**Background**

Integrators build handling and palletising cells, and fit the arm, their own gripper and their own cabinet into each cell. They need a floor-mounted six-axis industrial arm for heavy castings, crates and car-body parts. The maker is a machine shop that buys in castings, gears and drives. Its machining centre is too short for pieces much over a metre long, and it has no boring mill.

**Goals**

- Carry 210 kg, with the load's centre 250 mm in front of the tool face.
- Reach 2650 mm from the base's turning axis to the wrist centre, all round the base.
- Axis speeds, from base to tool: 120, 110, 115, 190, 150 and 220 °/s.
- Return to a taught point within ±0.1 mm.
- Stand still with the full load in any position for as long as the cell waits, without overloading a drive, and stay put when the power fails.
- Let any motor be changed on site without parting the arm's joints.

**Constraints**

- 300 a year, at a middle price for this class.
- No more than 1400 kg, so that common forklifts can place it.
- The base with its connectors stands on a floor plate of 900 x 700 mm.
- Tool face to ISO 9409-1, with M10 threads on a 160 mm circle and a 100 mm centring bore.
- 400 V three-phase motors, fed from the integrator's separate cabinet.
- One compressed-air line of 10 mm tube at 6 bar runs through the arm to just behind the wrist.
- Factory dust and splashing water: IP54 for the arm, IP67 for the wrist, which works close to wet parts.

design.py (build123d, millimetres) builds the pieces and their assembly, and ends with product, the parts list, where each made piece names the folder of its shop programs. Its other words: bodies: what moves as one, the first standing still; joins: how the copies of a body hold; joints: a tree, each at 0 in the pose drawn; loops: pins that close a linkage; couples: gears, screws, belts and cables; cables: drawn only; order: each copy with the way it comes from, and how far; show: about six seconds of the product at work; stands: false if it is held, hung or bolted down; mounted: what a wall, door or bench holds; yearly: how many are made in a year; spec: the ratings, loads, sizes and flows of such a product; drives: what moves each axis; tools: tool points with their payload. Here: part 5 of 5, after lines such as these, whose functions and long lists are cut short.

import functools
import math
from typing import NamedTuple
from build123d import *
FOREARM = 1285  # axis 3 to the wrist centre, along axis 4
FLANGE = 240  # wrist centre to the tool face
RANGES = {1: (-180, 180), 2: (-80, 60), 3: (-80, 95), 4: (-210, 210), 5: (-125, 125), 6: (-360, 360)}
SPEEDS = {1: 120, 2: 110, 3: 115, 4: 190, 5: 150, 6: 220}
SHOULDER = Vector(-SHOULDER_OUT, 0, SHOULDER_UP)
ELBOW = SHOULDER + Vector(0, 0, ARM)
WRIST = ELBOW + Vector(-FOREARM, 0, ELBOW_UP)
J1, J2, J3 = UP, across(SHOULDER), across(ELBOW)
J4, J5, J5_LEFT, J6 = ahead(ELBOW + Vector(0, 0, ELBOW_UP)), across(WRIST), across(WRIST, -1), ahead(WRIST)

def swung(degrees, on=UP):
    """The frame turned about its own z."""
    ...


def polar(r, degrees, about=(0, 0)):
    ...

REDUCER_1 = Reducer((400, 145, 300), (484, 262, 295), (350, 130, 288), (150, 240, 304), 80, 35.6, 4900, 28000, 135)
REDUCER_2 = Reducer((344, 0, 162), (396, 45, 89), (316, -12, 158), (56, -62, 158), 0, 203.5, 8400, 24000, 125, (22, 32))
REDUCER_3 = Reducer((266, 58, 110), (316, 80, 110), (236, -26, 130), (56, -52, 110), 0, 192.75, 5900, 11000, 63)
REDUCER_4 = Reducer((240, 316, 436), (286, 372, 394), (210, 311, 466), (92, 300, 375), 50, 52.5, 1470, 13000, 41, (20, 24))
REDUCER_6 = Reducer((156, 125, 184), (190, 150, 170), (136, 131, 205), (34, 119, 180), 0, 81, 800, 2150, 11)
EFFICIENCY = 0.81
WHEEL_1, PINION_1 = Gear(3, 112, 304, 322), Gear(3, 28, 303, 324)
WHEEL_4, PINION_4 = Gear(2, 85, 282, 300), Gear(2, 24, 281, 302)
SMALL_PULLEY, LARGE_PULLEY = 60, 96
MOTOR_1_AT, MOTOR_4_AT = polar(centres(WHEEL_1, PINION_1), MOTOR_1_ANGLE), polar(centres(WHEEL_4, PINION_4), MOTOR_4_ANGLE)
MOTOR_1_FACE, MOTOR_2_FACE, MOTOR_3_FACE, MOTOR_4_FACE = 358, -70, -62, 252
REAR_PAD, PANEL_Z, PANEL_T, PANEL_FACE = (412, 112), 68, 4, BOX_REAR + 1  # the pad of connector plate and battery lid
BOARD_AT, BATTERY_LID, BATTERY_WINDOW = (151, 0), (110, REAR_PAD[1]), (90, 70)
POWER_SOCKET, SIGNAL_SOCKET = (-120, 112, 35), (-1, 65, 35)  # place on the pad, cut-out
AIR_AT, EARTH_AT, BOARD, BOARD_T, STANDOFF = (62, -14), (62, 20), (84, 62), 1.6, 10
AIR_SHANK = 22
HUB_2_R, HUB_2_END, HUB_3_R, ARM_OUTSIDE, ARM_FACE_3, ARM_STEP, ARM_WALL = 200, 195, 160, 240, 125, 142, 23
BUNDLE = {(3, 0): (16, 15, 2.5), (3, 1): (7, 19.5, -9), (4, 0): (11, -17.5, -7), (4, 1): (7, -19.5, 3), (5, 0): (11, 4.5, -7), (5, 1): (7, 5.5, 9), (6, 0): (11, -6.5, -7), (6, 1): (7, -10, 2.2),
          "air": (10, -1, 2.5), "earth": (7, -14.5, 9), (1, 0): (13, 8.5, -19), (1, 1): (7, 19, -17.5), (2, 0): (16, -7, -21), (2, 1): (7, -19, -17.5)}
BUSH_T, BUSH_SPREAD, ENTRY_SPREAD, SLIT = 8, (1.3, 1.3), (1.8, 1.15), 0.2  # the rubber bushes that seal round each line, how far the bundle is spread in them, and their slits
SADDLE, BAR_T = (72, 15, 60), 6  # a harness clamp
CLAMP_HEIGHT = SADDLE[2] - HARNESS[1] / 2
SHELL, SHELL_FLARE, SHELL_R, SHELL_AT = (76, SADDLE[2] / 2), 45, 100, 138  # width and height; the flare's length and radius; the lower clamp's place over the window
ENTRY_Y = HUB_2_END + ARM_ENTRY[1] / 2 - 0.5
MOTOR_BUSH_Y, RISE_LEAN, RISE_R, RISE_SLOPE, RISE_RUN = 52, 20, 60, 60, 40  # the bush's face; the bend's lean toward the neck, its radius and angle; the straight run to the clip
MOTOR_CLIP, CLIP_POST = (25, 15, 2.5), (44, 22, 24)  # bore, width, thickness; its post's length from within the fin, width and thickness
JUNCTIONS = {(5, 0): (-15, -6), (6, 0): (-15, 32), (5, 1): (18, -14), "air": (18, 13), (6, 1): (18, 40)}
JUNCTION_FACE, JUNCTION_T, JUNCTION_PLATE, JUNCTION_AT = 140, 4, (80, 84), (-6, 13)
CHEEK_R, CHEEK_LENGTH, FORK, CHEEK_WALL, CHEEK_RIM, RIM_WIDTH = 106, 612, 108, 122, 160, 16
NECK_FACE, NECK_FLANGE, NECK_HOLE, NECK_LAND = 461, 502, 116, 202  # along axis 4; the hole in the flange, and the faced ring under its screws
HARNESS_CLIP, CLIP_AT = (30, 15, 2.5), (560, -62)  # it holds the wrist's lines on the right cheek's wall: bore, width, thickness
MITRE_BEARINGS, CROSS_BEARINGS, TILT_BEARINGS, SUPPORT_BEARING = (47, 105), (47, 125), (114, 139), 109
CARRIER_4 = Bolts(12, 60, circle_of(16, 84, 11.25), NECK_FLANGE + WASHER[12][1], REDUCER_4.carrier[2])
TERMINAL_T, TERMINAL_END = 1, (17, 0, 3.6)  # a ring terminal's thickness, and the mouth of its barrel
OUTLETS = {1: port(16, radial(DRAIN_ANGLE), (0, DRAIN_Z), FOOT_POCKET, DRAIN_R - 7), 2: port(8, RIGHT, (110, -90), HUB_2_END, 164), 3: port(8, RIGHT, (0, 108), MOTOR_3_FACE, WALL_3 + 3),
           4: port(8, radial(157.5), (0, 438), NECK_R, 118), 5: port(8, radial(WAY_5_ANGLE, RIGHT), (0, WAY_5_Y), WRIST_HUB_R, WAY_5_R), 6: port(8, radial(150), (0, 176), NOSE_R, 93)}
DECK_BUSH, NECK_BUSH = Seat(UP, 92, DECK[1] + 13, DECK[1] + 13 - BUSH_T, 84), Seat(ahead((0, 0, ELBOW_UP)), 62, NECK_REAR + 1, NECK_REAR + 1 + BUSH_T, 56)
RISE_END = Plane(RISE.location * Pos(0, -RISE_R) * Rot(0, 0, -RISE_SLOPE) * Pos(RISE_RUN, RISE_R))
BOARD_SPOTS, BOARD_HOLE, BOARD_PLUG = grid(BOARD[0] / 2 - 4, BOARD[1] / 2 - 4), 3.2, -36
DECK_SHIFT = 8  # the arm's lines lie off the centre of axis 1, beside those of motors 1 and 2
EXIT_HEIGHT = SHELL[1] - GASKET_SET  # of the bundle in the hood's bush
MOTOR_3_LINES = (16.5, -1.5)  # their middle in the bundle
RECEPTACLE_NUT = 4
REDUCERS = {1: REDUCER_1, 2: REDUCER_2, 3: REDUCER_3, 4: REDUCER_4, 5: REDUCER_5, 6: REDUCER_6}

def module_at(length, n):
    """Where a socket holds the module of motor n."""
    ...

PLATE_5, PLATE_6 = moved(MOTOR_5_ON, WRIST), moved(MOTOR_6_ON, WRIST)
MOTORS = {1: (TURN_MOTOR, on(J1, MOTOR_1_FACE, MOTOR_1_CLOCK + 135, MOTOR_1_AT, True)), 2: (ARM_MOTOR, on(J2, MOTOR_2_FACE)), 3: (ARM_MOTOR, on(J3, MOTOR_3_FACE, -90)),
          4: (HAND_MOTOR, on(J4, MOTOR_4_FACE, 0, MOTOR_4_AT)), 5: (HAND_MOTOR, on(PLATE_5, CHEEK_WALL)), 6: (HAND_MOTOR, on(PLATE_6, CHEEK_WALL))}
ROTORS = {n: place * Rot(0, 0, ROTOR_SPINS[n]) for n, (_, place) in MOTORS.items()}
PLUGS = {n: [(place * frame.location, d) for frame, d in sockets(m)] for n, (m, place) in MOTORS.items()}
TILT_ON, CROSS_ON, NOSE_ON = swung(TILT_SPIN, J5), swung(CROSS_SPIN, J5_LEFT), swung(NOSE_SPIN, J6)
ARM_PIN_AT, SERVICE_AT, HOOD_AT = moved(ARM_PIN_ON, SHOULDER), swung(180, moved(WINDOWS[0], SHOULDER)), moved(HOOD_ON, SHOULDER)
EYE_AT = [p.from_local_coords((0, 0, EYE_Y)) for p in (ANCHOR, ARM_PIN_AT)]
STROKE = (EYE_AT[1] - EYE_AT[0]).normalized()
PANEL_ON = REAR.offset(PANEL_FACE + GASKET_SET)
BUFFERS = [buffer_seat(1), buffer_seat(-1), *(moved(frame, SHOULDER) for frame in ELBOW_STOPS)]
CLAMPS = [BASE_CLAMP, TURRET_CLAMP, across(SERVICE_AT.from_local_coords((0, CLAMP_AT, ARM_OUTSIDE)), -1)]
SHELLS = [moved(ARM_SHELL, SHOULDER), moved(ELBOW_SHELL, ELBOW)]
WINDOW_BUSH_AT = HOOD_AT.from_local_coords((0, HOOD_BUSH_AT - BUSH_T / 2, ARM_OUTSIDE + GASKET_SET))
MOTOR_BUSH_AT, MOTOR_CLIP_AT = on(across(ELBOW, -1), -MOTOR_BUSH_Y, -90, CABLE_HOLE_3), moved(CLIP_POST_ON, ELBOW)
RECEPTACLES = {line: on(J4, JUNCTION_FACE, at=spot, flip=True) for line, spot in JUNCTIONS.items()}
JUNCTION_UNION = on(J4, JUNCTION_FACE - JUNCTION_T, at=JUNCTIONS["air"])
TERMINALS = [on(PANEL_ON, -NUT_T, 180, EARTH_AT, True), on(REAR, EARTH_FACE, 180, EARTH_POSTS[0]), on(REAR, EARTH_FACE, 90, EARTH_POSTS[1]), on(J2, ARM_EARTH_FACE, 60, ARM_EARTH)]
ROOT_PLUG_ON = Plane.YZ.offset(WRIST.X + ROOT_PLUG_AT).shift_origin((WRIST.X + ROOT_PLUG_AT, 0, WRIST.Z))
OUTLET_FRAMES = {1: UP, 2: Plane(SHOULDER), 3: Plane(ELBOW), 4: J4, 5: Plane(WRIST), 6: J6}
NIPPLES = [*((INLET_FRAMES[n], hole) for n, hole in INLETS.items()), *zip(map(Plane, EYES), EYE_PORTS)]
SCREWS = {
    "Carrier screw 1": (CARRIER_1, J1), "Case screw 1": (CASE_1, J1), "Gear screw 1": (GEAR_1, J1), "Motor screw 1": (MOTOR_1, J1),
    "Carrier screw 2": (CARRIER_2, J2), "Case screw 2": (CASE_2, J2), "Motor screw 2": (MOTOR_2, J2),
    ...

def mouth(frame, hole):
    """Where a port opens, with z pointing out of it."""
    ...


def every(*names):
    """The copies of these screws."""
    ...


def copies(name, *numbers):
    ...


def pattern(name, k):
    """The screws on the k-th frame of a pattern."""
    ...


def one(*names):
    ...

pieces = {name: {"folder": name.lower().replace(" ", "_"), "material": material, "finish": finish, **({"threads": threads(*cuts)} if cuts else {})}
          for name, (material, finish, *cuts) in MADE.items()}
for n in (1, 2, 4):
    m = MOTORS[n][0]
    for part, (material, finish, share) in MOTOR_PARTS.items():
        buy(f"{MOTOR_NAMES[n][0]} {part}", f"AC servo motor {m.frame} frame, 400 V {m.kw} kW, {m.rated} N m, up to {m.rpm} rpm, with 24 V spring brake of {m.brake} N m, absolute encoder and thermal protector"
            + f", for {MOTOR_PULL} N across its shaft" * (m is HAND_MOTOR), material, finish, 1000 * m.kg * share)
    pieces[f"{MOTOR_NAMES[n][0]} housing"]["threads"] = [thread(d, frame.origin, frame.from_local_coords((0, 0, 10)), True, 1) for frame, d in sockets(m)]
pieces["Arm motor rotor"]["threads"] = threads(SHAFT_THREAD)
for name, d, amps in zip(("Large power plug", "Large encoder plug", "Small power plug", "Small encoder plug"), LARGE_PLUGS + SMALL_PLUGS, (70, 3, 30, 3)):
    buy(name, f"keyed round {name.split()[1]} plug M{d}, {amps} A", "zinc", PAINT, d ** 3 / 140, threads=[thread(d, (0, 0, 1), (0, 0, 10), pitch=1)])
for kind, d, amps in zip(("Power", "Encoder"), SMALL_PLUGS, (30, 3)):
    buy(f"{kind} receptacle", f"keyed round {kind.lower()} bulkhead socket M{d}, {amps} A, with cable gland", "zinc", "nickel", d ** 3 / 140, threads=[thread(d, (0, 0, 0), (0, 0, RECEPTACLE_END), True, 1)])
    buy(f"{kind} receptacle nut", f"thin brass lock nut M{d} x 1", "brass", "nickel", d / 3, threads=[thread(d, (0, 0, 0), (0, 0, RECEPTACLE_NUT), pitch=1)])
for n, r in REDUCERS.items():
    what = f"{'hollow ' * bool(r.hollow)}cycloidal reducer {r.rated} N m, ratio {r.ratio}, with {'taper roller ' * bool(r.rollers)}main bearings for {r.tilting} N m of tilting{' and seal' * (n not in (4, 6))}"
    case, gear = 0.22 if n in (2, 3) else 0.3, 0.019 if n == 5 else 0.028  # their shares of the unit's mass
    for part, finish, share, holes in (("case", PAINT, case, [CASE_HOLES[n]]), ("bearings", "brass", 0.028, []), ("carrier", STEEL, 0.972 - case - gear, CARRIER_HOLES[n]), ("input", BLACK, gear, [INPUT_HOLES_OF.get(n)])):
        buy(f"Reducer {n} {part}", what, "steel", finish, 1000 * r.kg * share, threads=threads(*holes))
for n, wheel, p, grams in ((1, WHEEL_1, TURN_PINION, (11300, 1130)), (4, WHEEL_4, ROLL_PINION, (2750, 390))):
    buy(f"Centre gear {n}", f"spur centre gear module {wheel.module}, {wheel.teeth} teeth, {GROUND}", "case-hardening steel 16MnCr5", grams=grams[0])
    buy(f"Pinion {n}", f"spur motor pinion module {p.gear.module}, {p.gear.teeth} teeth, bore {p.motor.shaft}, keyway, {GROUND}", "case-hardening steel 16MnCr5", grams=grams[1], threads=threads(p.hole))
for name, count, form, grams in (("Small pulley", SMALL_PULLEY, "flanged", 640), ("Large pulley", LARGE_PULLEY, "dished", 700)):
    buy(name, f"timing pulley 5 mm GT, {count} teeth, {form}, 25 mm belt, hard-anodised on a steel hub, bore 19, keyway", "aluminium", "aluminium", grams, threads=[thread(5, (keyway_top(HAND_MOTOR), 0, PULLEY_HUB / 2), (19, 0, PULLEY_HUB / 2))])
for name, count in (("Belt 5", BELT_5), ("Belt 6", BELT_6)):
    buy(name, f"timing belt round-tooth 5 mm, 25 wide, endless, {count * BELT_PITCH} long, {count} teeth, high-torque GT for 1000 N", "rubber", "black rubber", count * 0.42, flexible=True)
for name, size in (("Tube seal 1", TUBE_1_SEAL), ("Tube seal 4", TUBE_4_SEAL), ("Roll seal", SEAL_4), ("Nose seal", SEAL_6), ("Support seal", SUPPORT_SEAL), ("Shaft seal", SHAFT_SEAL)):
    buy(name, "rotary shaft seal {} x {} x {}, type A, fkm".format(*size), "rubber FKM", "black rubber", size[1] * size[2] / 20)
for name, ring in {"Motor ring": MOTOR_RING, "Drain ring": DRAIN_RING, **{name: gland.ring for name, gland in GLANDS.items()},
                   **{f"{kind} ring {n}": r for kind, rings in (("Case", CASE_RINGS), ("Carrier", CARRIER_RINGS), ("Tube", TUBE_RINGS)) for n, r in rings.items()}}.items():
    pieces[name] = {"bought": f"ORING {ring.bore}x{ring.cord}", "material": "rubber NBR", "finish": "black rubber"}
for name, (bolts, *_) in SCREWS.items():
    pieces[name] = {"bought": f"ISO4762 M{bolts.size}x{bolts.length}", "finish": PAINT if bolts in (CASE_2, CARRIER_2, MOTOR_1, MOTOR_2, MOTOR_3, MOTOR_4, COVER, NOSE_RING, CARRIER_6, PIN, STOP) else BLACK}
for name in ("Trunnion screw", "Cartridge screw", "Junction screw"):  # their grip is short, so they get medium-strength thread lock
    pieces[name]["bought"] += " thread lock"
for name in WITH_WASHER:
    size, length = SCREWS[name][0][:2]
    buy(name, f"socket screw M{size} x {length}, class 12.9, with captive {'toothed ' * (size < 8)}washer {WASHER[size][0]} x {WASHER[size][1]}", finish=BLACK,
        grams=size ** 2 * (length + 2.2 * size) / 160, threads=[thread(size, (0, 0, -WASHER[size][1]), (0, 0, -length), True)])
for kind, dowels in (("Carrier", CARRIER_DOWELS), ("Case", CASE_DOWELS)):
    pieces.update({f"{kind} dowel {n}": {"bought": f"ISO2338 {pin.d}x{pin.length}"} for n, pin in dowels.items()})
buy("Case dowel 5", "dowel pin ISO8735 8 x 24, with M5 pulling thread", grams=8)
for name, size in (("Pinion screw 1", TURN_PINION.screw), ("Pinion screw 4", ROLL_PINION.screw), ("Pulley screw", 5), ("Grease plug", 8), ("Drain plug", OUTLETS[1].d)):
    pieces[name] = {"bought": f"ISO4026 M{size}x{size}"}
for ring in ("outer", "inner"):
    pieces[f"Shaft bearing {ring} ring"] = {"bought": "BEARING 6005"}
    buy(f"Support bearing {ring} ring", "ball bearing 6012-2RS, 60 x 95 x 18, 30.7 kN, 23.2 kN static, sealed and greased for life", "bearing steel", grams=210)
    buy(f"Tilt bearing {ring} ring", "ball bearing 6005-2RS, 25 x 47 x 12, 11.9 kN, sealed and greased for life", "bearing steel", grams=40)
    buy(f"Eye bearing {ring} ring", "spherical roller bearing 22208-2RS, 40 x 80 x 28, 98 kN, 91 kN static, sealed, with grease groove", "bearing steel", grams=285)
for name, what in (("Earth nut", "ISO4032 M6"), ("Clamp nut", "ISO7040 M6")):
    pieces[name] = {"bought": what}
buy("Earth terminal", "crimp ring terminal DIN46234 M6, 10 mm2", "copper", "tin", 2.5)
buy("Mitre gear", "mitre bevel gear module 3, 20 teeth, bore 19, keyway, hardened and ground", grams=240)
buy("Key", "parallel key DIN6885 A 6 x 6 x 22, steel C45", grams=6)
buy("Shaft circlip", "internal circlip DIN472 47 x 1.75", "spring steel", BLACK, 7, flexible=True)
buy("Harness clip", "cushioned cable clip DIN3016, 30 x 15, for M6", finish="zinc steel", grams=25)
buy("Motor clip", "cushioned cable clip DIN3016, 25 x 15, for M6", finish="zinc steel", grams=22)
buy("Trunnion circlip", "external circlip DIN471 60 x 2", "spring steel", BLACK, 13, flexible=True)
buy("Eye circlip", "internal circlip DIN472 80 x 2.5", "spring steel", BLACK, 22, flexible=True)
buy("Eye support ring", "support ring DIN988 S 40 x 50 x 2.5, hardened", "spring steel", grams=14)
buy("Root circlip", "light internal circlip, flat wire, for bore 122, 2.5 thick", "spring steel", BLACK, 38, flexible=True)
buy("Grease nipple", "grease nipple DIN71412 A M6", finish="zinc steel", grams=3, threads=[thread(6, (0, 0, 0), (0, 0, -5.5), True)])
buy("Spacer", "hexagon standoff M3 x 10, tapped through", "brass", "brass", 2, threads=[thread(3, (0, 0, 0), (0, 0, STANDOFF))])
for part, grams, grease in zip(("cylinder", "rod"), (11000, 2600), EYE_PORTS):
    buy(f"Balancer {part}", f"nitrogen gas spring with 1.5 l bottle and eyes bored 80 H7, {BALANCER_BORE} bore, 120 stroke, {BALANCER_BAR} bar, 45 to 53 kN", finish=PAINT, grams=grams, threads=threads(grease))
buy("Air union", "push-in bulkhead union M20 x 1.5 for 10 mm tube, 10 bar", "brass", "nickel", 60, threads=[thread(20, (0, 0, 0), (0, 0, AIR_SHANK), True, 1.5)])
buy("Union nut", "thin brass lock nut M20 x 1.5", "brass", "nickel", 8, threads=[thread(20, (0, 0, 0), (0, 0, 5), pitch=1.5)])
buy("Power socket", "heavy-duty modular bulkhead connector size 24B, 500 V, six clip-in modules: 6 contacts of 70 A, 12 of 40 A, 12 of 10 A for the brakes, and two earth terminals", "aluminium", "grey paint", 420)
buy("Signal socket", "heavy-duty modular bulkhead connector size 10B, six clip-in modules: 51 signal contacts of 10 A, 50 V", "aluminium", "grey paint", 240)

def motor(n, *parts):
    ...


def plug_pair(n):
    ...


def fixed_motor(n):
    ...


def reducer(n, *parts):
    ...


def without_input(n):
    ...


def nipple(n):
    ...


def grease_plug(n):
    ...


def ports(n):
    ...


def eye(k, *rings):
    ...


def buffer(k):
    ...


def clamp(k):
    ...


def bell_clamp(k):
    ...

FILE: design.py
def rings(which, *numbers):
    """Of the six bearings of the wrist's shafts; the last two, which no grease reaches, are sealed."""
    return [f"Shaft bearing {which} ring-{k}" if k < 5 else f"Tilt bearing {which} ring-{k - 4}" for k in numbers]


outer, inner = functools.partial(rings, "outer"), functools.partial(rings, "inner")
RECEPTACLE_COPIES, RECEPTACLE_NUTS = ([f"{kind} receptacle{nut}-{k}" for kind in ("Power", "Encoder") for k in (1, 2)] for nut in ("", " nut"))
JUNCTION_PLUGS = [f"Small {kind} plug-{k}" for kind in ("power", "encoder") for k in (4, 5)]


# the link that each dowel is pressed into
DOWELLED = {"Base": ["Carrier dowel 1"], "Turret": ["Case dowel 1", "Carrier dowel 2"], "Lower arm": ["Case dowel 2", "Carrier dowel 3"], "Elbow housing": ["Case dowel 3", "Case dowel 4"],
            "Forearm": ["Carrier dowel 4", "Case dowel 5"], "Wrist body": ["Carrier dowel 5", "Case dowel 6"], "Tool flange": ["Carrier dowel 6"]}


def link(name, *others):
    return one(name, *DOWELLED[name], *others)


bodies = {
    "base": link("Base"),
    "turret": [*link("Turret", "Tube seal 1", "Deck bush", "Case ring 1", "Carrier ring 2", "Balancer pin", "Eye support ring"), "Pin screw-1", *eye(1, "inner"), *buffer(1), *buffer(2), *clamp(2),
               *reducer(1, "case", "bearings"), *reducer(2, "carrier"), *fixed_motor(1), *fixed_motor(2), nipple(1), nipple(2), *every("Case screw 1", "Carrier screw 2")],
    "lower arm": [*link("Lower arm", "Case ring 2", "Carrier ring 3", "Service lid", "Service gasket", "Window lid", "Window gasket", "Window bush", "Hub lid", "Harness grommet"), *buffer(3), *buffer(4),
                  *clamp(3), *bell_clamp(1), "Balancer pin-2", "Pin screw-2", "Eye support ring-2", *eye(2, "inner"), "Earth terminal-4", grease_plug(2), nipple(3), *reducer(2, "case", "bearings"), *reducer(3, "carrier"),
                  *every("Case screw 2", "Carrier screw 3", "Lid screw", "Hood screw", "Hub screw", "Arm earth screw")],
    "elbow": [*link("Elbow housing", "Roll ring", "Roll seal", "Tube seal 4", "Neck bush", "Motor bush", "Motor clip", "Case ring 3", "Case ring 4", "Junction plate"), *reducer(3, "case", "bearings"), *reducer(4, "case", "bearings"),
              *fixed_motor(3), *fixed_motor(4), grease_plug(3), *ports(4), *bell_clamp(2), *RECEPTACLE_COPIES, *RECEPTACLE_NUTS, *JUNCTION_PLUGS, "Air union-3", "Union nut-3",
              *every("Case screw 3", "Case screw 4", "Junction screw", "Motor clip screw")],
    "forearm": [*link("Forearm", "Left cover", "Right cover", "Cable tube 4", "Tube ring 4", "Carrier ring 4", "Belt 5", "Belt 6", "Input housing", "Short spacer", "Support housing",
                      "Support bearing outer ring", "Support seal", "Shaft seal", "Harness clip", "Root plug", "Root ring", "Root circlip", "Case ring 5", "Input ring", "Support ring"),
                *copies("Cover gasket", 1, 2), *copies("Motor plate", 1, 2), *copies("Belt tensioner", 1, 2), "Air union-2", "Union nut-2", *outer(5, 6), "Shaft circlip-3", *reducer(4, "carrier"),
                *reducer(5, "case", "bearings"), *fixed_motor(5), *fixed_motor(6), nipple(5),
                *every("Carrier screw 4", "Tube screw 4", "Case screw 5", "Plate screw 5", "Plate screw 6", "Tensioner screw", "Clip screw", "Support screw", "Right cover screw", "Left cover screw")],
    "wrist": [*link("Wrist body", "Nose ring", "Nose seal", "Trunnion", "Trunnion circlip", "Support bearing inner ring", "Mitre cartridge", "Carrier ring 5", "Case ring 6", "Trunnion ring"), "Shaft seal-2", grease_plug(5),
              *outer(1, 2, 3, 4), *one("Long spacer", "Cross spacer"), *copies("Shaft circlip", 1, 2), *copies("Mitre shim", 1, 2),
              *reducer(5, "carrier"), *reducer(6, "case", "bearings"), *ports(6), *every("Carrier screw 5", "Case screw 6", "Nose screw", "Cartridge screw", "Trunnion screw")],
    "flange": [*link("Tool flange"), *reducer(6, "carrier"), *every("Carrier screw 6")],
    "gear 1": [*one("Centre gear 1"), *reducer(1, "input"), *every("Gear screw 1")],
    "rotor 1": [*motor(1, "rotor"), *one("Pinion 1", "Pinion screw 1")],
    "rotor 2": [*motor(2, "rotor"), *reducer(2, "input"), "Input screw-1"],
    "rotor 3": [*motor(3, "rotor"), *reducer(3, "input"), "Input screw-2"],
    "gear 4": [*one("Centre gear 4"), *reducer(4, "input"), *every("Gear screw 4")],
    "rotor 4": [*motor(4, "rotor"), *one("Pinion 4", "Pinion screw 4")],
    "tilt shaft": [*one("Tilt shaft", "Large pulley", "Key"), "Key-2", "Pulley screw-3", *inner(5, 6), *reducer(5, "input")],
    "rotor 5": [*motor(5, "rotor"), *one("Small pulley", "Pulley screw")],
    "nose shaft": [*one("Nose shaft"), "Mitre gear-2", "Key-5", "Key-6", *inner(3, 4), *reducer(6, "input")],
    "cross shaft": [*one("Cross shaft", "Mitre gear"), "Large pulley-2", "Key-3", "Key-4", "Pulley screw-4", *inner(1, 2)],
    "rotor 6": [*motor(6, "rotor"), "Small pulley-2", "Pulley screw-2"],
    "balancer": [*one("Balancer cylinder", "Eye circlip"), *eye(1, "outer"), nipple(7)],
    "balancer rod": ["Balancer rod-1", "Eye circlip-2", *eye(2, "outer"), nipple(8)],
}

PRESSED = [("Tube seal 1-1", "Turret-1"), ("Tube seal 4-1", "Elbow housing-1"),
           ("Roll seal-1", "Roll ring-1"), ("Nose seal-1", "Nose ring-1"), ("Support seal-1", "Support housing-1"), ("Shaft seal-1", "Input housing-1"), ("Shaft seal-2", "Trunnion-1"),
           ("Support bearing inner ring-1", "Trunnion-1"), ("Mitre gear-1", "Cross shaft-1"), ("Mitre gear-2", "Nose shaft-1"),
           ("Reducer 5 input-1", "Tilt shaft-1"), ("Reducer 6 input-1", "Nose shaft-1"), ("Motor bush-1", "Elbow housing-1"),
           *zip(inner(1, 2, 3, 4, 5, 6), one("Cross shaft", "Cross shaft", "Nose shaft", "Nose shaft", "Tilt shaft", "Tilt shaft")),
           ("Harness grommet-1", "Lower arm-1"), ("Deck bush-1", "Turret-1"), ("Neck bush-1", "Elbow housing-1"), *(one(pin, name) for name, pins in DOWELLED.items() for pin in pins)]


def hinge(name, parent, child, frame, at=(0, 0), z=0, **more):
    return {"name": name, "type": "hinge", "on": parent, "moves": child, "at": list(frame.from_local_coords((*at, z))), "axis": list(frame.z_dir), **more}


joints = [
    hinge("axis 1", "base", "turret", J1, z=REDUCER_1.flange[1], range=RANGES[1]),
    hinge("axis 2", "turret", "lower arm", J2, z=REDUCER_2.flange[1], range=RANGES[2]),
    hinge("axis 3", "lower arm", "elbow", J3, z=REDUCER_3.flange[1], range=RANGES[3]),
    hinge("axis 4", "elbow", "forearm", J4, z=REDUCER_4.flange[2], range=RANGES[4]),
    hinge("axis 5", "forearm", "wrist", J5, range=RANGES[5]),
    hinge("axis 6", "wrist", "flange", J6, z=REDUCER_6.flange[2], range=RANGES[6]),
    hinge("gear 1", "turret", "gear 1", J1, z=WHEEL_1.z0),
    hinge("rotor 1", "turret", "rotor 1", J1, MOTOR_1_AT, MOTOR_1_FACE),
    hinge("rotor 2", "turret", "rotor 2", J2, z=MOTOR_2_FACE),
    hinge("rotor 3", "elbow", "rotor 3", J3, z=MOTOR_3_FACE),
    hinge("gear 4", "elbow", "gear 4", J4, z=WHEEL_4.z1),
    hinge("rotor 4", "elbow", "rotor 4", J4, MOTOR_4_AT, MOTOR_4_FACE),
    hinge("tilt shaft", "forearm", "tilt shaft", J5, z=TILT_BEARINGS[0]),
    hinge("rotor 5", "forearm", "rotor 5", PLATE_5, z=CHEEK_WALL),
    hinge("nose shaft", "wrist", "nose shaft", J6, z=MITRE_BEARINGS[0]),
    hinge("cross shaft", "wrist", "cross shaft", J5_LEFT, z=CROSS_BEARINGS[0]),
    hinge("rotor 6", "forearm", "rotor 6", PLATE_6, z=CHEEK_WALL),
    {"name": "balancer swing", "type": "hinge", "on": "turret", "moves": "balancer", "at": list(EYE_AT[0]), "axis": [0, 1, 0]},
    {"name": "balancer stroke", "type": "slide", "on": "balancer", "moves": "balancer rod", "at": list(EYE_AT[1]), "axis": list(STROKE), "range": [-110, 10]},
]


def unit(follows, n, output, sign=1):
    return {"follows": follows, "drive": f"axis {n}", "ratio": sign * REDUCERS[n].ratio, "between": reducer(n, "input", output), "unit": True}


couples = [
    unit("gear 1", 1, "carrier", -1), unit("rotor 2", 2, "case", -1), unit("rotor 3", 3, "carrier", -1), unit("gear 4", 4, "carrier"), unit("tilt shaft", 5, "carrier"), unit("nose shaft", 6, "carrier"),
    {"follows": "rotor 1", "drive": "gear 1", "ratio": -WHEEL_1.teeth / PINION_1.teeth, "between": one("Pinion 1", "Centre gear 1")},
    {"follows": "rotor 4", "drive": "gear 4", "ratio": -WHEEL_4.teeth / PINION_4.teeth, "between": one("Pinion 4", "Centre gear 4")},
    {"follows": "rotor 5", "drive": "tilt shaft", "between": ["Small pulley-1", "Large pulley-1"], "belt": "Belt 5-1"},
    {"follows": "cross shaft", "drive": "nose shaft", "ratio": -1, "between": ["Mitre gear-1", "Mitre gear-2"]},
    {"follows": "rotor 6", "drive": "cross shaft", "between": ["Small pulley-2", "Large pulley-2"], "belt": "Belt 6-1"},
]

FIRST_STAGE = {1: WHEEL_1.teeth / PINION_1.teeth, 2: 1, 3: 1, 4: WHEEL_4.teeth / PINION_4.teeth, 5: LARGE_PULLEY / SMALL_PULLEY, 6: LARGE_PULLEY / SMALL_PULLEY}


# Standing anywhere in their ranges with 210 kg, whose centre is 250 beyond the flange, arm and load ask up to 13.1 kN m of axis 2 and 5.5 of axis 3.
def drive(n):
    """Motor torque through the gearing, up to the reducer's rating, and 2.5 times that for speeding up and braking."""
    m, gain = MOTORS[n][0], REDUCERS[n].ratio * FIRST_STAGE[n] * EFFICIENCY
    return {"joint": f"axis {n}", "by": motor(n, "stator", "rotor"), "rated": int(min(m.rated * gain, REDUCERS[n].rated)), "peak": int(min(m.peak * gain, 2.5 * REDUCERS[n].rated)),
            "speed": SPEEDS[n], "brake": True, **({"with": "axis 5"} if n == 6 else {})}


# ---------------------------------------------------------------- order of assembly
X, Y, Z = Vector(1, 0, 0), Vector(0, 1, 0), Vector(0, 0, 1)


def put(names, way=None, travel=60):
    return {"put": [names] if isinstance(names, str) else names, **({"from": list(way), "travel": travel} if way is not None else {})}


def screw_in(name, travel=None):
    """One step for each frame of a pattern."""
    bolts, *frames = SCREWS[name]
    return [put(pattern(name, k), frame.z_dir * bolts.way, travel or bolts.length + 15) for k, frame in enumerate(frames, 1)]


def group(name, *steps):
    return {"group": name, "steps": list(steps)}


def way_of(place, local):
    return Plane(place).from_local_coords(local) - place.position


def plug_in(n):
    if n == 6:  # through the hand hole, once the motor is in its bay
        return {"put": plug_pair(n), "path": [[0, 14, 0], [20, 0, 12], [0, 180, 0]]}
    return put(plug_pair(n), way_of(PLUGS[n][0][0], Z), 14)


def bearing(k):
    return [*outer(k), *inner(k)]


def clip(name, way):
    return put(name, way, 60)


def fit_buffer(k):
    out = BUFFERS[k - 1].z_dir
    return [group(f"buffer {k}", put(f"Buffer sole-{k}"), put(f"Buffer pad-{k}", out, 20)), put(f"@buffer {k}", out, 30), screw_in("Buffer screw")[k - 1]]


def fit_clamp(k):
    return [put(f"Clamp saddle-{k}", CLAMPS[k - 1].z_dir, 30), put(f"Clamp bar-{k}", CLAMPS[k - 1].z_dir, 30), screw_in("Clamp screw")[k - 1]]


def fit_bell_clamp(k):
    out = SHELLS[k - 1].z_dir
    return [*(put(name, out, 40) for name in bell_clamp(k)[:3]), screw_in("Clamp screw")[k + 1]]


def fit_port(n, outlet):
    name, (frame, hole) = (grease_plug(n), (OUTLET_FRAMES[n], OUTLETS[n])) if outlet else (nipple(n), NIPPLES[n - 1])
    return put(name, way_of(mouth(frame, hole), Z), 20)


def fit_tube(n, out):
    return [put(f"Tube ring {n}-1", out, 30), put(f"Cable tube {n}-1", out, 230), *screw_in(f"Tube screw {n}")]


def fit_eye(k):
    return [put(eye(k), Y, 40), clip(f"Eye circlip-{k}", Y), fit_port(k + 6, False)]


def forearm_screws():
    """Each rides in through the fork's root on a long ball-end key, and is torqued through the hand hole in the right cheek."""
    return [{"put": [name], "path": [[-CARRIER_4.length, 0, 0], [0, round(-0.75 * v, 2), round(-0.75 * u, 2)], [NECK_FLANGE - FOREARM - 140, 0, 0]]} for name, (u, v) in zip(every("Carrier screw 4"), CARRIER_4.spots)]


def fit_shaft(name, housing, k, spacer, out, *more):
    """Both bearings are pressed onto the shaft, with the spacer between them; the set then slides into its housing."""
    return [put(f"{housing}-1"), group(name, put(f"{name}-1"), put(bearing(2 * k - 1), -out, 70), put(spacer, out, 130), put(bearing(2 * k), out, 80), *more), put(f"@{name}", out, 140), clip(f"Shaft circlip-{k}", out)]

def hand_drive(n, out):
    k = n - 4
    return [group(f"motor {n}", put(motor(n)), put(f"Motor plate-{k}", out), *screw_in(f"Motor screw {n}"), put(f"Small pulley-{k}", out),
                  put(f"Pulley screw-{k}", way_of(ROTORS[n], X), 20), *[plug_in(n)] * (n == 5)),
            put(f"@motor {n}", out, 240), *[plug_in(n)] * (n == 6), *screw_in(f"Plate screw {n}"), put(f"Large pulley-{k}", out), put(f"Pulley screw-{k + 2}", (TILT_ON, CROSS_ON)[k - 1].x_dir, 20),
            put(f"Belt tensioner-{k}", out, 30), screw_in("Tensioner screw")[k - 1],
            put(f"Belt {n}-1", out, 50)]  # it is hung on the small pulley and slid onto the large one; the eccentric then pushes the motor away until the belt is taut, and the screws are tightened


def cover_up(k, name, out):
    return [put(f"Cover gasket-{k}", out, 30), put(f"{name}-1", out, 40), *screw_in(f"{name} screw")]


# The harness comes made up and tested, with its plugs and contact modules on. It is drawn in from the elbow, modules first, and the wrist's part from the elbow forward; the slit bushes
# are then laid round it, and the clamps closed. The gear rooms are greased last. None of this can be a step
order = [
    put("Base-1"), put("Carrier dowel 1-1", Z, 20), fit_port(1, True), *fit_clamp(1), put(copies("Earth terminal", 2, 3), X, 80), *screw_in("Base earth screw", 80),
    group("turret", put("Turret-1"), {"put": ["Deck bush-1"], "path": [[0, 0, 60], [0, 300, 0]]}, put("Tube seal 1-1", -Z, 120), put("Case dowel 1-1", -Z, 20), put("Carrier dowel 2-1", Y, 20), fit_port(1, False), fit_port(2, False),
          group("drive 1", put(reducer(1)), put("Centre gear 1-1", Z), *screw_in("Gear screw 1"), *fit_tube(1, -Z), put("Case ring 1-1", Z), put(one("Carrier ring 1", "Drain ring"), -Z)),
          put("@drive 1", -Z, 150), *screw_in("Case screw 1"),
          *fit_buffer(1), *fit_buffer(2), *fit_clamp(2)),
    put("@turret", Z, 200), *screw_in("Carrier screw 1"),
    group("motor 1", put(motor(1)), put("Motor ring-1", -Z, 70), put("Pinion 1-1", -Z), put("Pinion screw 1-1", way_of(ROTORS[1], X), 20), plug_in(1)),
    put("@motor 1", Z, 400), *screw_in("Motor screw 1"),
    group("lower arm", put("Lower arm-1"), {"put": ["Harness grommet-1"], "path": [[0, 0, -16], [0, 80, 0]]}, put(one("Case dowel 2", "Carrier dowel 3"), -Y, 20),
          group("drive 2", put(without_input(2)), put("Case ring 2-1", Y, 70)), put("@drive 2", -Y, 90), *screw_in("Case screw 2"), put("Carrier ring 2-1", -Y, 70), *fit_buffer(3), *fit_buffer(4),
          fit_port(2, True), fit_port(3, False), put("Earth terminal-4", Y, 20), *screw_in("Arm earth screw")),
    put("@lower arm", Y, 400), *screw_in("Carrier screw 2"),
    group("motor 2", put(motor(2)), put("Motor ring-2", Y, 70), put("Reducer 2 input-1", Y), screw_in("Input screw", 200)[0]), put("@motor 2", -Y, 420), *screw_in("Motor screw 2"), plug_in(2),
    group("balancer", put(one("Balancer cylinder", "Balancer rod")), *fit_eye(1), *fit_eye(2)), put(copies("Eye support ring", 1, 2), Y, 20), put("@balancer", Y), put(["Balancer pin-1", "Balancer pin-2"], Y, 80), *screw_in("Pin screw"),
    group("elbow", put("Elbow housing-1"), fit_port(3, True), fit_port(4, False), put("Neck bush-1", X, 60), put("Motor bush-1", Y, 50), put("Tube seal 4-1", -X, 130), put("Case dowel 3-1", Y, 20), put("Case dowel 4-1", -X, 20),
          group("drive 3", put(without_input(3)), put("Case ring 3-1", -Y, 150), put("Carrier ring 3-1", Y)), put("@drive 3", Y, 200), *screw_in("Case screw 3"),
          group("drive 4", put(reducer(4)), put("Centre gear 4-1", X), *screw_in("Gear screw 4"), *fit_tube(4, -X), put("Case ring 4-1", X, 130), put("Carrier ring 4-1", -X)),
          put("@drive 4", -X, 140), group("roll ring", put("Roll ring-1"), put("Roll seal-1", -X), fit_port(4, True)), put("@roll ring", -X, 110), *screw_in("Case screw 4"),
          group("motor 3", put(motor(3)), put("Motor ring-3", Y, 70), put("Reducer 3 input-1", Y), screw_in("Input screw", 160)[1]), put("@motor 3", -Y, 260), *screw_in("Motor screw 3"), plug_in(3),
          group("motor 4", put(motor(4)), put("Pinion 4-1", -X), put("Pinion screw 4-1", way_of(ROTORS[4], X), 20)), put("@motor 4", X, 120), *screw_in("Motor screw 4"), plug_in(4),
          group("junction", put("Junction plate-1"), put(RECEPTACLE_COPIES, -X, 30), put(RECEPTACLE_NUTS, X, 30), put("Air union-3", X, 30), put("Union nut-3", -X, 30)),
          put("@junction", X, 50), *screw_in("Junction screw"), put(JUNCTION_PLUGS, X, 14), *fit_bell_clamp(2),
          put("Motor clip-1", -MOTOR_CLIP_AT.z_dir, 20), *screw_in("Motor clip screw")),
    put("@elbow", -Y, 120), *screw_in("Carrier screw 3"), put("Hub lid-1", Y, 20), *screw_in("Hub screw"),
    group("forearm", put("Forearm-1"), put("Carrier dowel 4-1", X, 20)), put("@forearm", -X, 40), *forearm_screws(),
    {"put": ["Harness clip-1"], "path": [[0, -20, 0], [0, 0, 50], [0, -260, 0]]}, *screw_in("Clip screw"),
    group("root plug", put("Root plug-1"), put("Air union-2", -X, 30), put("Union nut-2", X, 50), put("Root ring-1", X, 20)), put("@root plug", -X, 140), clip("Root circlip-1", -X),
    group("wrist", put("Wrist body-1"), fit_port(6, False), fit_port(5, True), put("Case dowel 6-1", -X, 20), put("Carrier dowel 5-1", Y, 20),
          group("cartridge", *fit_shaft("Nose shaft", "Mitre cartridge", 2, "Long spacer-1", -X, put(["Key-5", "Key-6"], NOSE_ON.x_dir, 20)), put("Mitre gear-2", X, 40), put("Reducer 6 input-1", -X)),
          put("Mitre shim-2", -X, 50), put("@cartridge", -X, 150), *screw_in("Cartridge screw"),
          group("drive 6", put(without_input(6)), put("Case ring 6-1", X, 20)), put("@drive 6", -X, 70), *screw_in("Case screw 6"),
          group("nose ring", put("Nose ring-1"), put("Nose seal-1", X, 70), fit_port(6, True)), put("@nose ring", -X, 70), *screw_in("Nose screw"),
          group("flange", put("Tool flange-1"), put("Carrier dowel 6-1", X, 20)), put("@flange", -X, 30), *screw_in("Carrier screw 6"),
          group("drive 5", put(without_input(5)), put("Carrier ring 5-1", -Y, 20), put("Case ring 5-1", Y, 20)), put("@drive 5", Y, 70), *screw_in("Carrier screw 5")),
    put("@wrist", -X, 260), put("Case dowel 5-1", Y, 40),
    group("input", *fit_shaft("Tilt shaft", "Input housing", 3, "Short spacer-1", Y), put("Shaft seal-1", -Y), put(["Key-1", "Key-2"], TILT_ON.x_dir, 20), put("Reducer 5 input-1", -Y),
          fit_port(5, False), put("Input ring-1", -Y, 70)),
    put("@input", Y, 110), *screw_in("Case screw 5"),
    group("trunnion", *fit_shaft("Cross shaft", "Trunnion", 1, "Cross spacer-1", -Y, put("Key-3", CROSS_ON.x_dir, 20)), put("Shaft seal-2", -Y, 70),
          put("Key-4", CROSS_ON.x_dir, 20), put("Mitre gear-1", Y, 40), put("Mitre shim-1", Y, 70), put("Trunnion ring-1", Y, 70)),
    put("@trunnion", -Y, 160), *screw_in("Trunnion screw"),
    group("support", put("Support housing-1"), put("Support seal-1", Y, 20), put("Support ring-1", Y, 30)),
    put("@support", -Y, 90), put(one("Support bearing outer ring", "Support bearing inner ring"), -Y, 80), clip("Trunnion circlip-1", -Y), *screw_in("Support screw"),
    *hand_drive(5, Y), *hand_drive(6, -Y), *cover_up(1, "Right cover", Y), *cover_up(2, "Left cover", -Y),
    # the service lid's clamp is closed round the harness outside the window, and goes in with the lid
    group("service lid", put("Service lid-1"), *(put(name, -Y, 10) for name in ("Service gasket-1", "Clamp saddle-3", "Clamp bar-3")), *screw_in("Lid clamp screw"), put(copies("Clamp nut", 1, 2), -Y, 20)),
    put("@service lid", Y, 90), *screw_in("Lid screw"),
    put("Window gasket-1", Y, 20), put("Window bush-1", Y, 20), put("Window lid-1", Y, 70), *screw_in("Hood screw"), *fit_bell_clamp(1), put("Panel gasket-1", X, 20),
    group("panel", put("Connector plate-1"), put(one("Power socket", "Signal socket"), X, 30), *screw_in("Socket screw"), put("Air union-1", X, 30), put("Union nut-1", -X, 30),
          *screw_in("Earth screw"), put("Earth nut-1", -X, 20), put("Earth terminal-1", -X, 20), put("Earth nut-2", -X, 20)),
    put("@panel", X, 60), *screw_in("Panel screw"),
    group("battery", put("Battery lid-1"), *screw_in("Spacer screw"), put(copies("Spacer", 1, 2, 3, 4), -X, 20), put("Battery board-1", -X, 20), *screw_in("Board screw")),
    put("@battery", X, 60), *screw_in("Battery lid screw"),
]

# ---------------------------------------------------------------- the harness
# Supply: the cabinet (3 x 380 V, 25 kVA) holds the six drives with their fuses, the 24 V supply and the two-channel stop circuit, which cuts the drives and drops the brakes.
# Motor rail, 400 V from each drive by the power socket: motors 2 and 3 (7.5 kW, 23 A, 57 A peak) on 4 x 6 + 2 x 1.5 mm2, with contacts and plugs of 70 A;
#   motor 1 (5.5 kW, 13 A, 33 A peak) on 4 x 2.5 + 2 x 1 mm2, with contacts of 40 A and a plug of 70; motors 4, 5 and 6 (2.5 kW, 7 A, 21 A peak) on 4 x 1.5 + 2 x 0.5 mm2, with contacts of 40 A and plugs of 30.
# Earth: the fourth core of each motor's cable earths that motor and its link. Leads of 10 mm2 run from the power socket's two earth terminals to the connector plate's stud
#   and to the base, and from the base to the lower arm, each on a bare face and a screw of its own; toothed washers earth the arm's two window lids.
# The cables of motors 5 and 6 and the air tube are parted at the junction plate on the elbow, so that the forearm comes off with its own harness.
# Brake rail, 24 V, up to 1.5 A from each drive's brake output by the power socket: the pair in each motor's power cable, on two contacts of 10 A in that cable's module.
# Encoder rail, 5 V 0.2 A from each drive by the signal socket: a cable for each motor, with the data pair, the thermistor and the backup pair.
# Backup rail, 3.6 V 0.3 mA from the battery board, joined to the six encoder cables at the signal socket.
# Air: a 10 mm tube from the inlet on the connector plate to the outlet in the fork; it is listed among the cables
# The bundle wears a foam sleeve in its clamps and a sliding one where it twists, and the cables of motors 1 and 2 are tied to it in the base; sleeves and ties aren't drawn
# The cables are rated for 180 degrees of twist a metre. Axis 1 twists 1.08 m, from the base's clamp through a loop to the deck's bush; axis 4 twists 1.2 m, from the neck's bush
#   through a coil to the forearm's clip. The bundle crosses axes 2 and 3 over their centres, where turning hardly changes its length.


class Station(NamedTuple):
    """A point of the bundle, the way on, the way across it (if none: as little turned as can be), and how far it is spread."""
    body: str
    at: tuple
    way: tuple
    row: tuple | None = None
    spread: tuple = (1, 1)


def passing(body, middle, length, way, row=None, spread=(1, 1)):
    """The stations where the bundle enters and leaves a clamp or a bush."""
    return [Station(body, middle + way * s * length / 2, way, row, spread) for s in (-1, 1)]


def clamped(body, k, way, row, spread=(1, 1)):
    return passing(body, CLAMPS[k - 1].from_local_coords((0, 0, CLAMP_HEIGHT)), SADDLE[1], way, row, spread)


def throat(body, k, way):
    return passing(body, SHELLS[k - 1].from_local_coords((0, 0, SHELL[1])), SADDLE[1], SHELLS[k - 1].y_dir * way, SHELLS[k - 1].x_dir * -way)


def coil(degrees):
    """A station of the slack coil in the forearm's neck."""
    return Station("forearm", J4.from_local_coords((*polar(COIL_R, degrees), COIL_END + COIL_PITCH * degrees / 360)), Y * math.cos(math.radians(degrees)) - Z * math.sin(math.radians(degrees)) - X * COIL_PITCH / math.tau / COIL_R)


COIL_R, COIL_PITCH, COIL_END = 70, 32, 610
INTO_THE_COIL = [((0, 0, NECK_FLANGE - 24), -X), ((-20, 40, 548), (-0.8, 0.6, -1)), ((-88, 24, 576), (-0.1, -1, -0.7)), ((-50, -82, 550), (0.2, -0.5, 1))]
THROUGH_AXIS_1 = [*(Station("base", (x, y, 50), way, -Z) for x, y, way in ((250, 62, -X), (160, 64, (-1, 0.2, 0)), (-40, 160, -X), (-165, 75, -Y), (-70, DECK_SHIFT, X))),
                  Station("base", (0, DECK_SHIFT, 125), Z, X), *passing("turret", Vector(0, DECK_SHIFT, DECK_BUSH.floor + BUSH_T / 2), BUSH_T, Z, X, BUSH_SPREAD)]
TO_MOTORS_1_AND_2 = [*clamped("base", 1, Y, -Z, (1, 1.6)), *THROUGH_AXIS_1]  # they pass outside the clamp's bar
TO_THE_HUB = [*clamped("base", 1, Y, -Z), *THROUGH_AXIS_1, *clamped("turret", 2, Y, X), Station("turret", SHOULDER + (178, 200, -166), (-0.6, 0.45, 0.55), (0.8, 0.3, 0.5)),
              Station("lower arm", SHOULDER + (16, 214, -66), (-0.7, 0, 0.7), (0.7, 0, 0.7))]
UP_THE_ARM = [*TO_THE_HUB, Station("lower arm", SHOULDER + (0, ENTRY_Y, ARM_STEP - 30), Z, X, ENTRY_SPREAD), Station("lower arm", SHOULDER + (0, ENTRY_Y, ARM_STEP + BUSH_T + 10), Z, X, ENTRY_SPREAD),
              *clamped("lower arm", 3, Z, X), Station("lower arm", HOOD_AT.from_local_coords((0, -110, ARM_OUTSIDE - CLAMP_HEIGHT)), Z, X),
              *passing("lower arm", WINDOW_BUSH_AT + (0, EXIT_HEIGHT, BUSH_T / 2), BUSH_T, Z, X, BUSH_SPREAD), *throat("lower arm", 1, 1),
              Station("lower arm", ELBOW + (0, 278, -20), Z, X), Station("elbow", ELBOW + (46, 262, 140), (0.4, -0.3, 0.85), (0.9, 0, -0.4))]
OVER_THE_ELBOW = [*UP_THE_ARM, Station("elbow", ELBOW + (62, 184, 232), (-0.2, -0.92, 0.3), (0.97, -0.2, 0)), *throat("elbow", 2, -1)]
IN_THE_CLIP = swung(-RISE_LEAN, Plane(ELBOW + RISE_END.origin, RISE_END.y_dir, -RISE_END.x_dir))  # its x is the bundle's row, and its z the way to motor 3
TO_MOTOR_3 = [*UP_THE_ARM, Station("elbow", ELBOW + (84, 196, 220), (0.2, -0.95, 0.15), (0.6, 0.1, -0.8)),
              *(Station("elbow", IN_THE_CLIP.from_local_coords(Z * z - Vector(MOTOR_3_LINES)), IN_THE_CLIP.z_dir, IN_THE_CLIP.x_dir) for z in (-MOTOR_CLIP[1] / 2, MOTOR_CLIP[1] / 2, RISE_RUN)),
              *passing("elbow", (MOTOR_BUSH_AT * Pos(*(-BUSH_SPREAD[0] * t for t in MOTOR_3_LINES), BUSH_T / 2)).position, BUSH_T, -Y, way_of(MOTOR_BUSH_AT, X), BUSH_SPREAD)]
THROUGH_AXIS_4 = [*passing("elbow", J4.from_local_coords((0, 0, NECK_BUSH.top + BUSH_T / 2)), BUSH_T, -X, -Y, BUSH_SPREAD),
                  *(Station("forearm", J4.from_local_coords(at), way) for at, way in INTO_THE_COIL), *map(coil, range(-360, 1, 90)),
                  *passing("forearm", WRIST + (CLIP_AT[0], FORK - HARNESS_CLIP[2] - HARNESS_CLIP[0] / 2, CLIP_AT[1]), HARNESS_CLIP[1], -X)]
# each line: its stations in the bundle, and its own last stretch (body, point, way)
LINES = {
    (1, 0): (TO_MOTORS_1_AND_2, [("turret", (66, 2, 390), (0.9, 0, -0.3))]),
    (1, 1): (TO_MOTORS_1_AND_2, [("turret", (70, 6, 412), X)]),
    (2, 0): (TO_MOTORS_1_AND_2, [("turret", (6, -48, 488), (0.2, -0.2, 1)), ("turret", (-2, -76, 584), (-0.7, -0.4, 0.7))]),
    (2, 1): (TO_MOTORS_1_AND_2, [("turret", (-8, -22, 490), Z), ("turret", (-8, -80, 570), (-0.5, -0.8, 0.3))]),
    (3, 0): (TO_MOTOR_3, [("elbow", ELBOW + (144, -24, 110), -Y), ("elbow", ELBOW + (118, -76, 112), (-0.8, -0.6, 0)), ("elbow", ELBOW + (16, -106, 110), (-1, -0.7, -0.1))]),
    (3, 1): (TO_MOTOR_3, [("elbow", ELBOW + (130, -58, 124), -Y), ("elbow", ELBOW + (78, -126, 112), (-0.5, -0.9, -0.1))]),
    (4, 0): (OVER_THE_ELBOW, [("elbow", ELBOW + (-74, 42, 282), (-0.1, -1, 0.8)), ("elbow", ELBOW + (-48, -68, 370), (-0.8, -1, 0.9))]),
    (4, 1): (OVER_THE_ELBOW, [("elbow", ELBOW + (-48, 54, 282), (0, -0.8, 0.8)), ("elbow", ELBOW + (-62, -2, 340), (-0.1, -1, 0.5))]),
    (5, 0): (THROUGH_AXIS_4, [("forearm", WRIST + (514, 74, -74), (-0.8, -1, 0)), ("forearm", WRIST + (494, -72, -66), (-0.4, -0.7, 0.5)), ("forearm", WRIST + (454, -80, -8), (-0.6, 0.8, 1))]),
    (5, 1): (THROUGH_AXIS_4, [("forearm", WRIST + (508, 4, -64), (-0.3, -0.9, 0)), ("forearm", WRIST + (466, -62, -36), (-0.5, 0.1, 0.5))]),
    (6, 0): (THROUGH_AXIS_4, [("forearm", WRIST + (444, 92, 44), (0.5, 0, 1)), ("forearm", WRIST + (520, 100, 70), (0.8, 0.1, -0.4))]),
    (6, 1): (THROUGH_AXIS_4, [("forearm", WRIST + (456, 72, -10), (-0.1, 0.2, 0.7)), ("forearm", WRIST + (544, 86, 54), (0.8, 0.4, -0.4))]),
}
AIR_LINE = (THROUGH_AXIS_4, [("forearm", WRIST + (458, 48, -72), (-0.8, -0.3, -0.1)), ("forearm", WRIST + (380, 10, -82), (-1, -0.5, 0)), ("forearm", WRIST + (322, -2, -30), (-0.3, 0.1, 1))])
CARRIED_BY = {1: "turret", 2: "turret", 3: "elbow", 4: "elbow", 5: "forearm", 6: "forearm"}


def cable(finish, first, line, last, d, u=0, v=0):
    """u and v: its place in the bundle."""
    (stations, own), laid, row = line, [], None
    for station in stations:
        way, row = Vector(station.way).normalized(), row if station.row is None else Vector(station.row)
        row = (row - way * row.dot(way)).normalized()
        laid.append((station.body, Vector(station.at) + row * u * station.spread[0] + way.cross(row) * v * station.spread[1], way))
    return {"d": d, "finish": finish, "through": [[body, [round(t, 1) for t in p], [round(t, 3) for t in Vector(way).normalized()]] for body, p, way in (first, *laid, *own, last)]}


def behind_panel(u, v, depth):
    return "base", PANEL_ON.from_local_coords((u, v, -depth)), -X


def leaving(body, place, point, way):
    """A cable's first point, on a bought part."""
    return body, (place * Pos(*point)).position, way_of(place, way)


def entering(body, place, point, way):
    """A cable's last point; way points out of the part."""
    return leaving(body, place, point, -way)


def plug_end(body, place, d):
    return entering(body, place, (0, 0, 1.5 * d + 3), Z)


def motor_cables(n, k):
    """From its module in the socket to the motor's plug; those of the wrist are parted at the junction plate."""
    (at, length, _), d = (POWER_SOCKET, SIGNAL_SOCKET)[k], PLUGS[n][k][1]
    start, end, (stations, own) = behind_panel(at + module_at(length, n), 0, 13), plug_end(CARRIED_BY[n], *PLUGS[n][k]), LINES[n, k]
    runs = [(start, (IN_THE_BOX * k + stations, own), end)]
    if (n, k) in JUNCTIONS:
        runs = [(start, (IN_THE_BOX * k + OVER_THE_ELBOW, []), plug_end("elbow", RECEPTACLES[n, k] * Pos(0, 0, JUNCTION_T + RECEPTACLE_NUT), d)),
                (leaving("elbow", RECEPTACLES[n, k], (0, 0, -1.4 * d), -Z), (stations, own), end)]
    return [cable("#7f8ab8 rubber", *run, *BUNDLE[n, k]) for run in runs]


def earth_terminal(side):
    """One of the two on the power socket's frame."""
    return *behind_panel(POWER_SOCKET[0] + side * (POWER_SOCKET[1] / 2 - 5), 13, 13)[:2], X


IN_THE_BOX = [Station("base", (372, -62, PANEL_Z), (-1, -0.1, 0), -Z)]
EARTH_D = BUNDLE["earth"][0]
cables = [
    *(run for line in LINES for run in motor_cables(*line)),
    cable("blue plastic", behind_panel(*AIR_AT, AIR_SHANK - PANEL_T), ([Station("base", (400, 0, 40), -Y, -Z), Station("base", (360, -52, 54), -X, -Z), *OVER_THE_ELBOW], []),
          entering("elbow", JUNCTION_UNION, (0, 0, -16), -Z), *BUNDLE["air"]),
    cable("blue plastic", leaving("elbow", JUNCTION_UNION, (0, 0, AIR_SHANK), Z), AIR_LINE, ("forearm", ROOT_PLUG_ON.from_local_coords((0, 0, AIR_SHANK)), -X), *BUNDLE["air"]),
    cable("red rubber", behind_panel(BOARD_AT[0] + BOARD_PLUG, 0, STANDOFF + BOARD_T + 7), ([], [("base", (418, 70, PANEL_Z + 4), -Y)]), (*behind_panel(SIGNAL_SOCKET[0] + 22, 11, 13)[:2], X), 4),
    cable("green rubber", leaving("base", TERMINALS[0], TERMINAL_END, X), ([], [("base", (416, -14, PANEL_Z + 34), (-0.3, -1, 0))]), earth_terminal(1), EARTH_D),
    cable("green rubber", leaving("base", TERMINALS[2], TERMINAL_END, X), ([], [("base", (404, 26, PANEL_Z + 58), -Y), ("base", (406, -126, PANEL_Z + 34), (0, -1, -0.3))]), earth_terminal(-1), EARTH_D),
    cable("green rubber", leaving("base", TERMINALS[1], TERMINAL_END, X), (IN_THE_BOX + TO_THE_HUB, []), entering("lower arm", TERMINALS[3], TERMINAL_END, X), *BUNDLE["earth"]),
]

product = {
    "name": "Six-axis robot arm",
    "yearly": 300,
    "pieces": pieces,
    "bodies": bodies,
    "joins": [*([a, b, "press"] for a, b in PRESSED), *([*buffer(k)[:2], "glue"] for k in (1, 2, 3, 4))],
    "joints": joints,
    "loops": [{"between": ["balancer rod", "lower arm"], "at": list(EYE_AT[1]), "axis": [0, 1, 0]}],
    "couples": couples,
    "drives": [drive(n) for n in REDUCERS],
    "tools": [{"on": "Tool flange-1", "at": list(J6.from_local_coords((0, 0, FLANGE))), "payload_kg": 210}],
    "cables": cables,
    "order": order,
    "show": [{"move": {"axis 1": 50, "axis 2": -38, "axis 3": -8, "axis 5": -44}, "seconds": 1.0},
             {"move": {"axis 2": -5, "axis 3": 10, "axis 5": -95}, "seconds": 0.7},
             {"move": {"axis 1": -135, "axis 2": 15, "axis 3": -10, "axis 4": 90, "axis 5": -50, "axis 6": 180}, "seconds": 2.4},
             {"move": {"axis 2": -45, "axis 3": 30, "axis 4": 0, "axis 5": -75, "axis 6": 90}, "seconds": 0.9},
             {"move": {f"axis {n}": 0 for n in REDUCERS}, "seconds": 1.7}],
    "stands": False,
    "mounted": ["Base-1"],
    "spec": {"grams": 1240000, "volts": 400, "ip": 54, "mates": [["Tool flange-1", "PCD 160"]],
             "loads": [{"on": "Tool flange-1", "newtons": 2060, "way": [0, 0, -1]},
                       *({"on": f"Balancer pin-{k + 1}", "newtons": 57000, "way": list(STROKE * s), "at": list(EYE_AT[k])} for k, s in enumerate((-1, 1)))],
             "flows": [{"of": "air", "bar": 6, "in": list(PANEL_ON.from_local_coords((*AIR_AT, PANEL_T + 12))), "out": list(ROOT_PLUG_ON.from_local_coords((0, 0, -12))), "bore": 6}]},
}
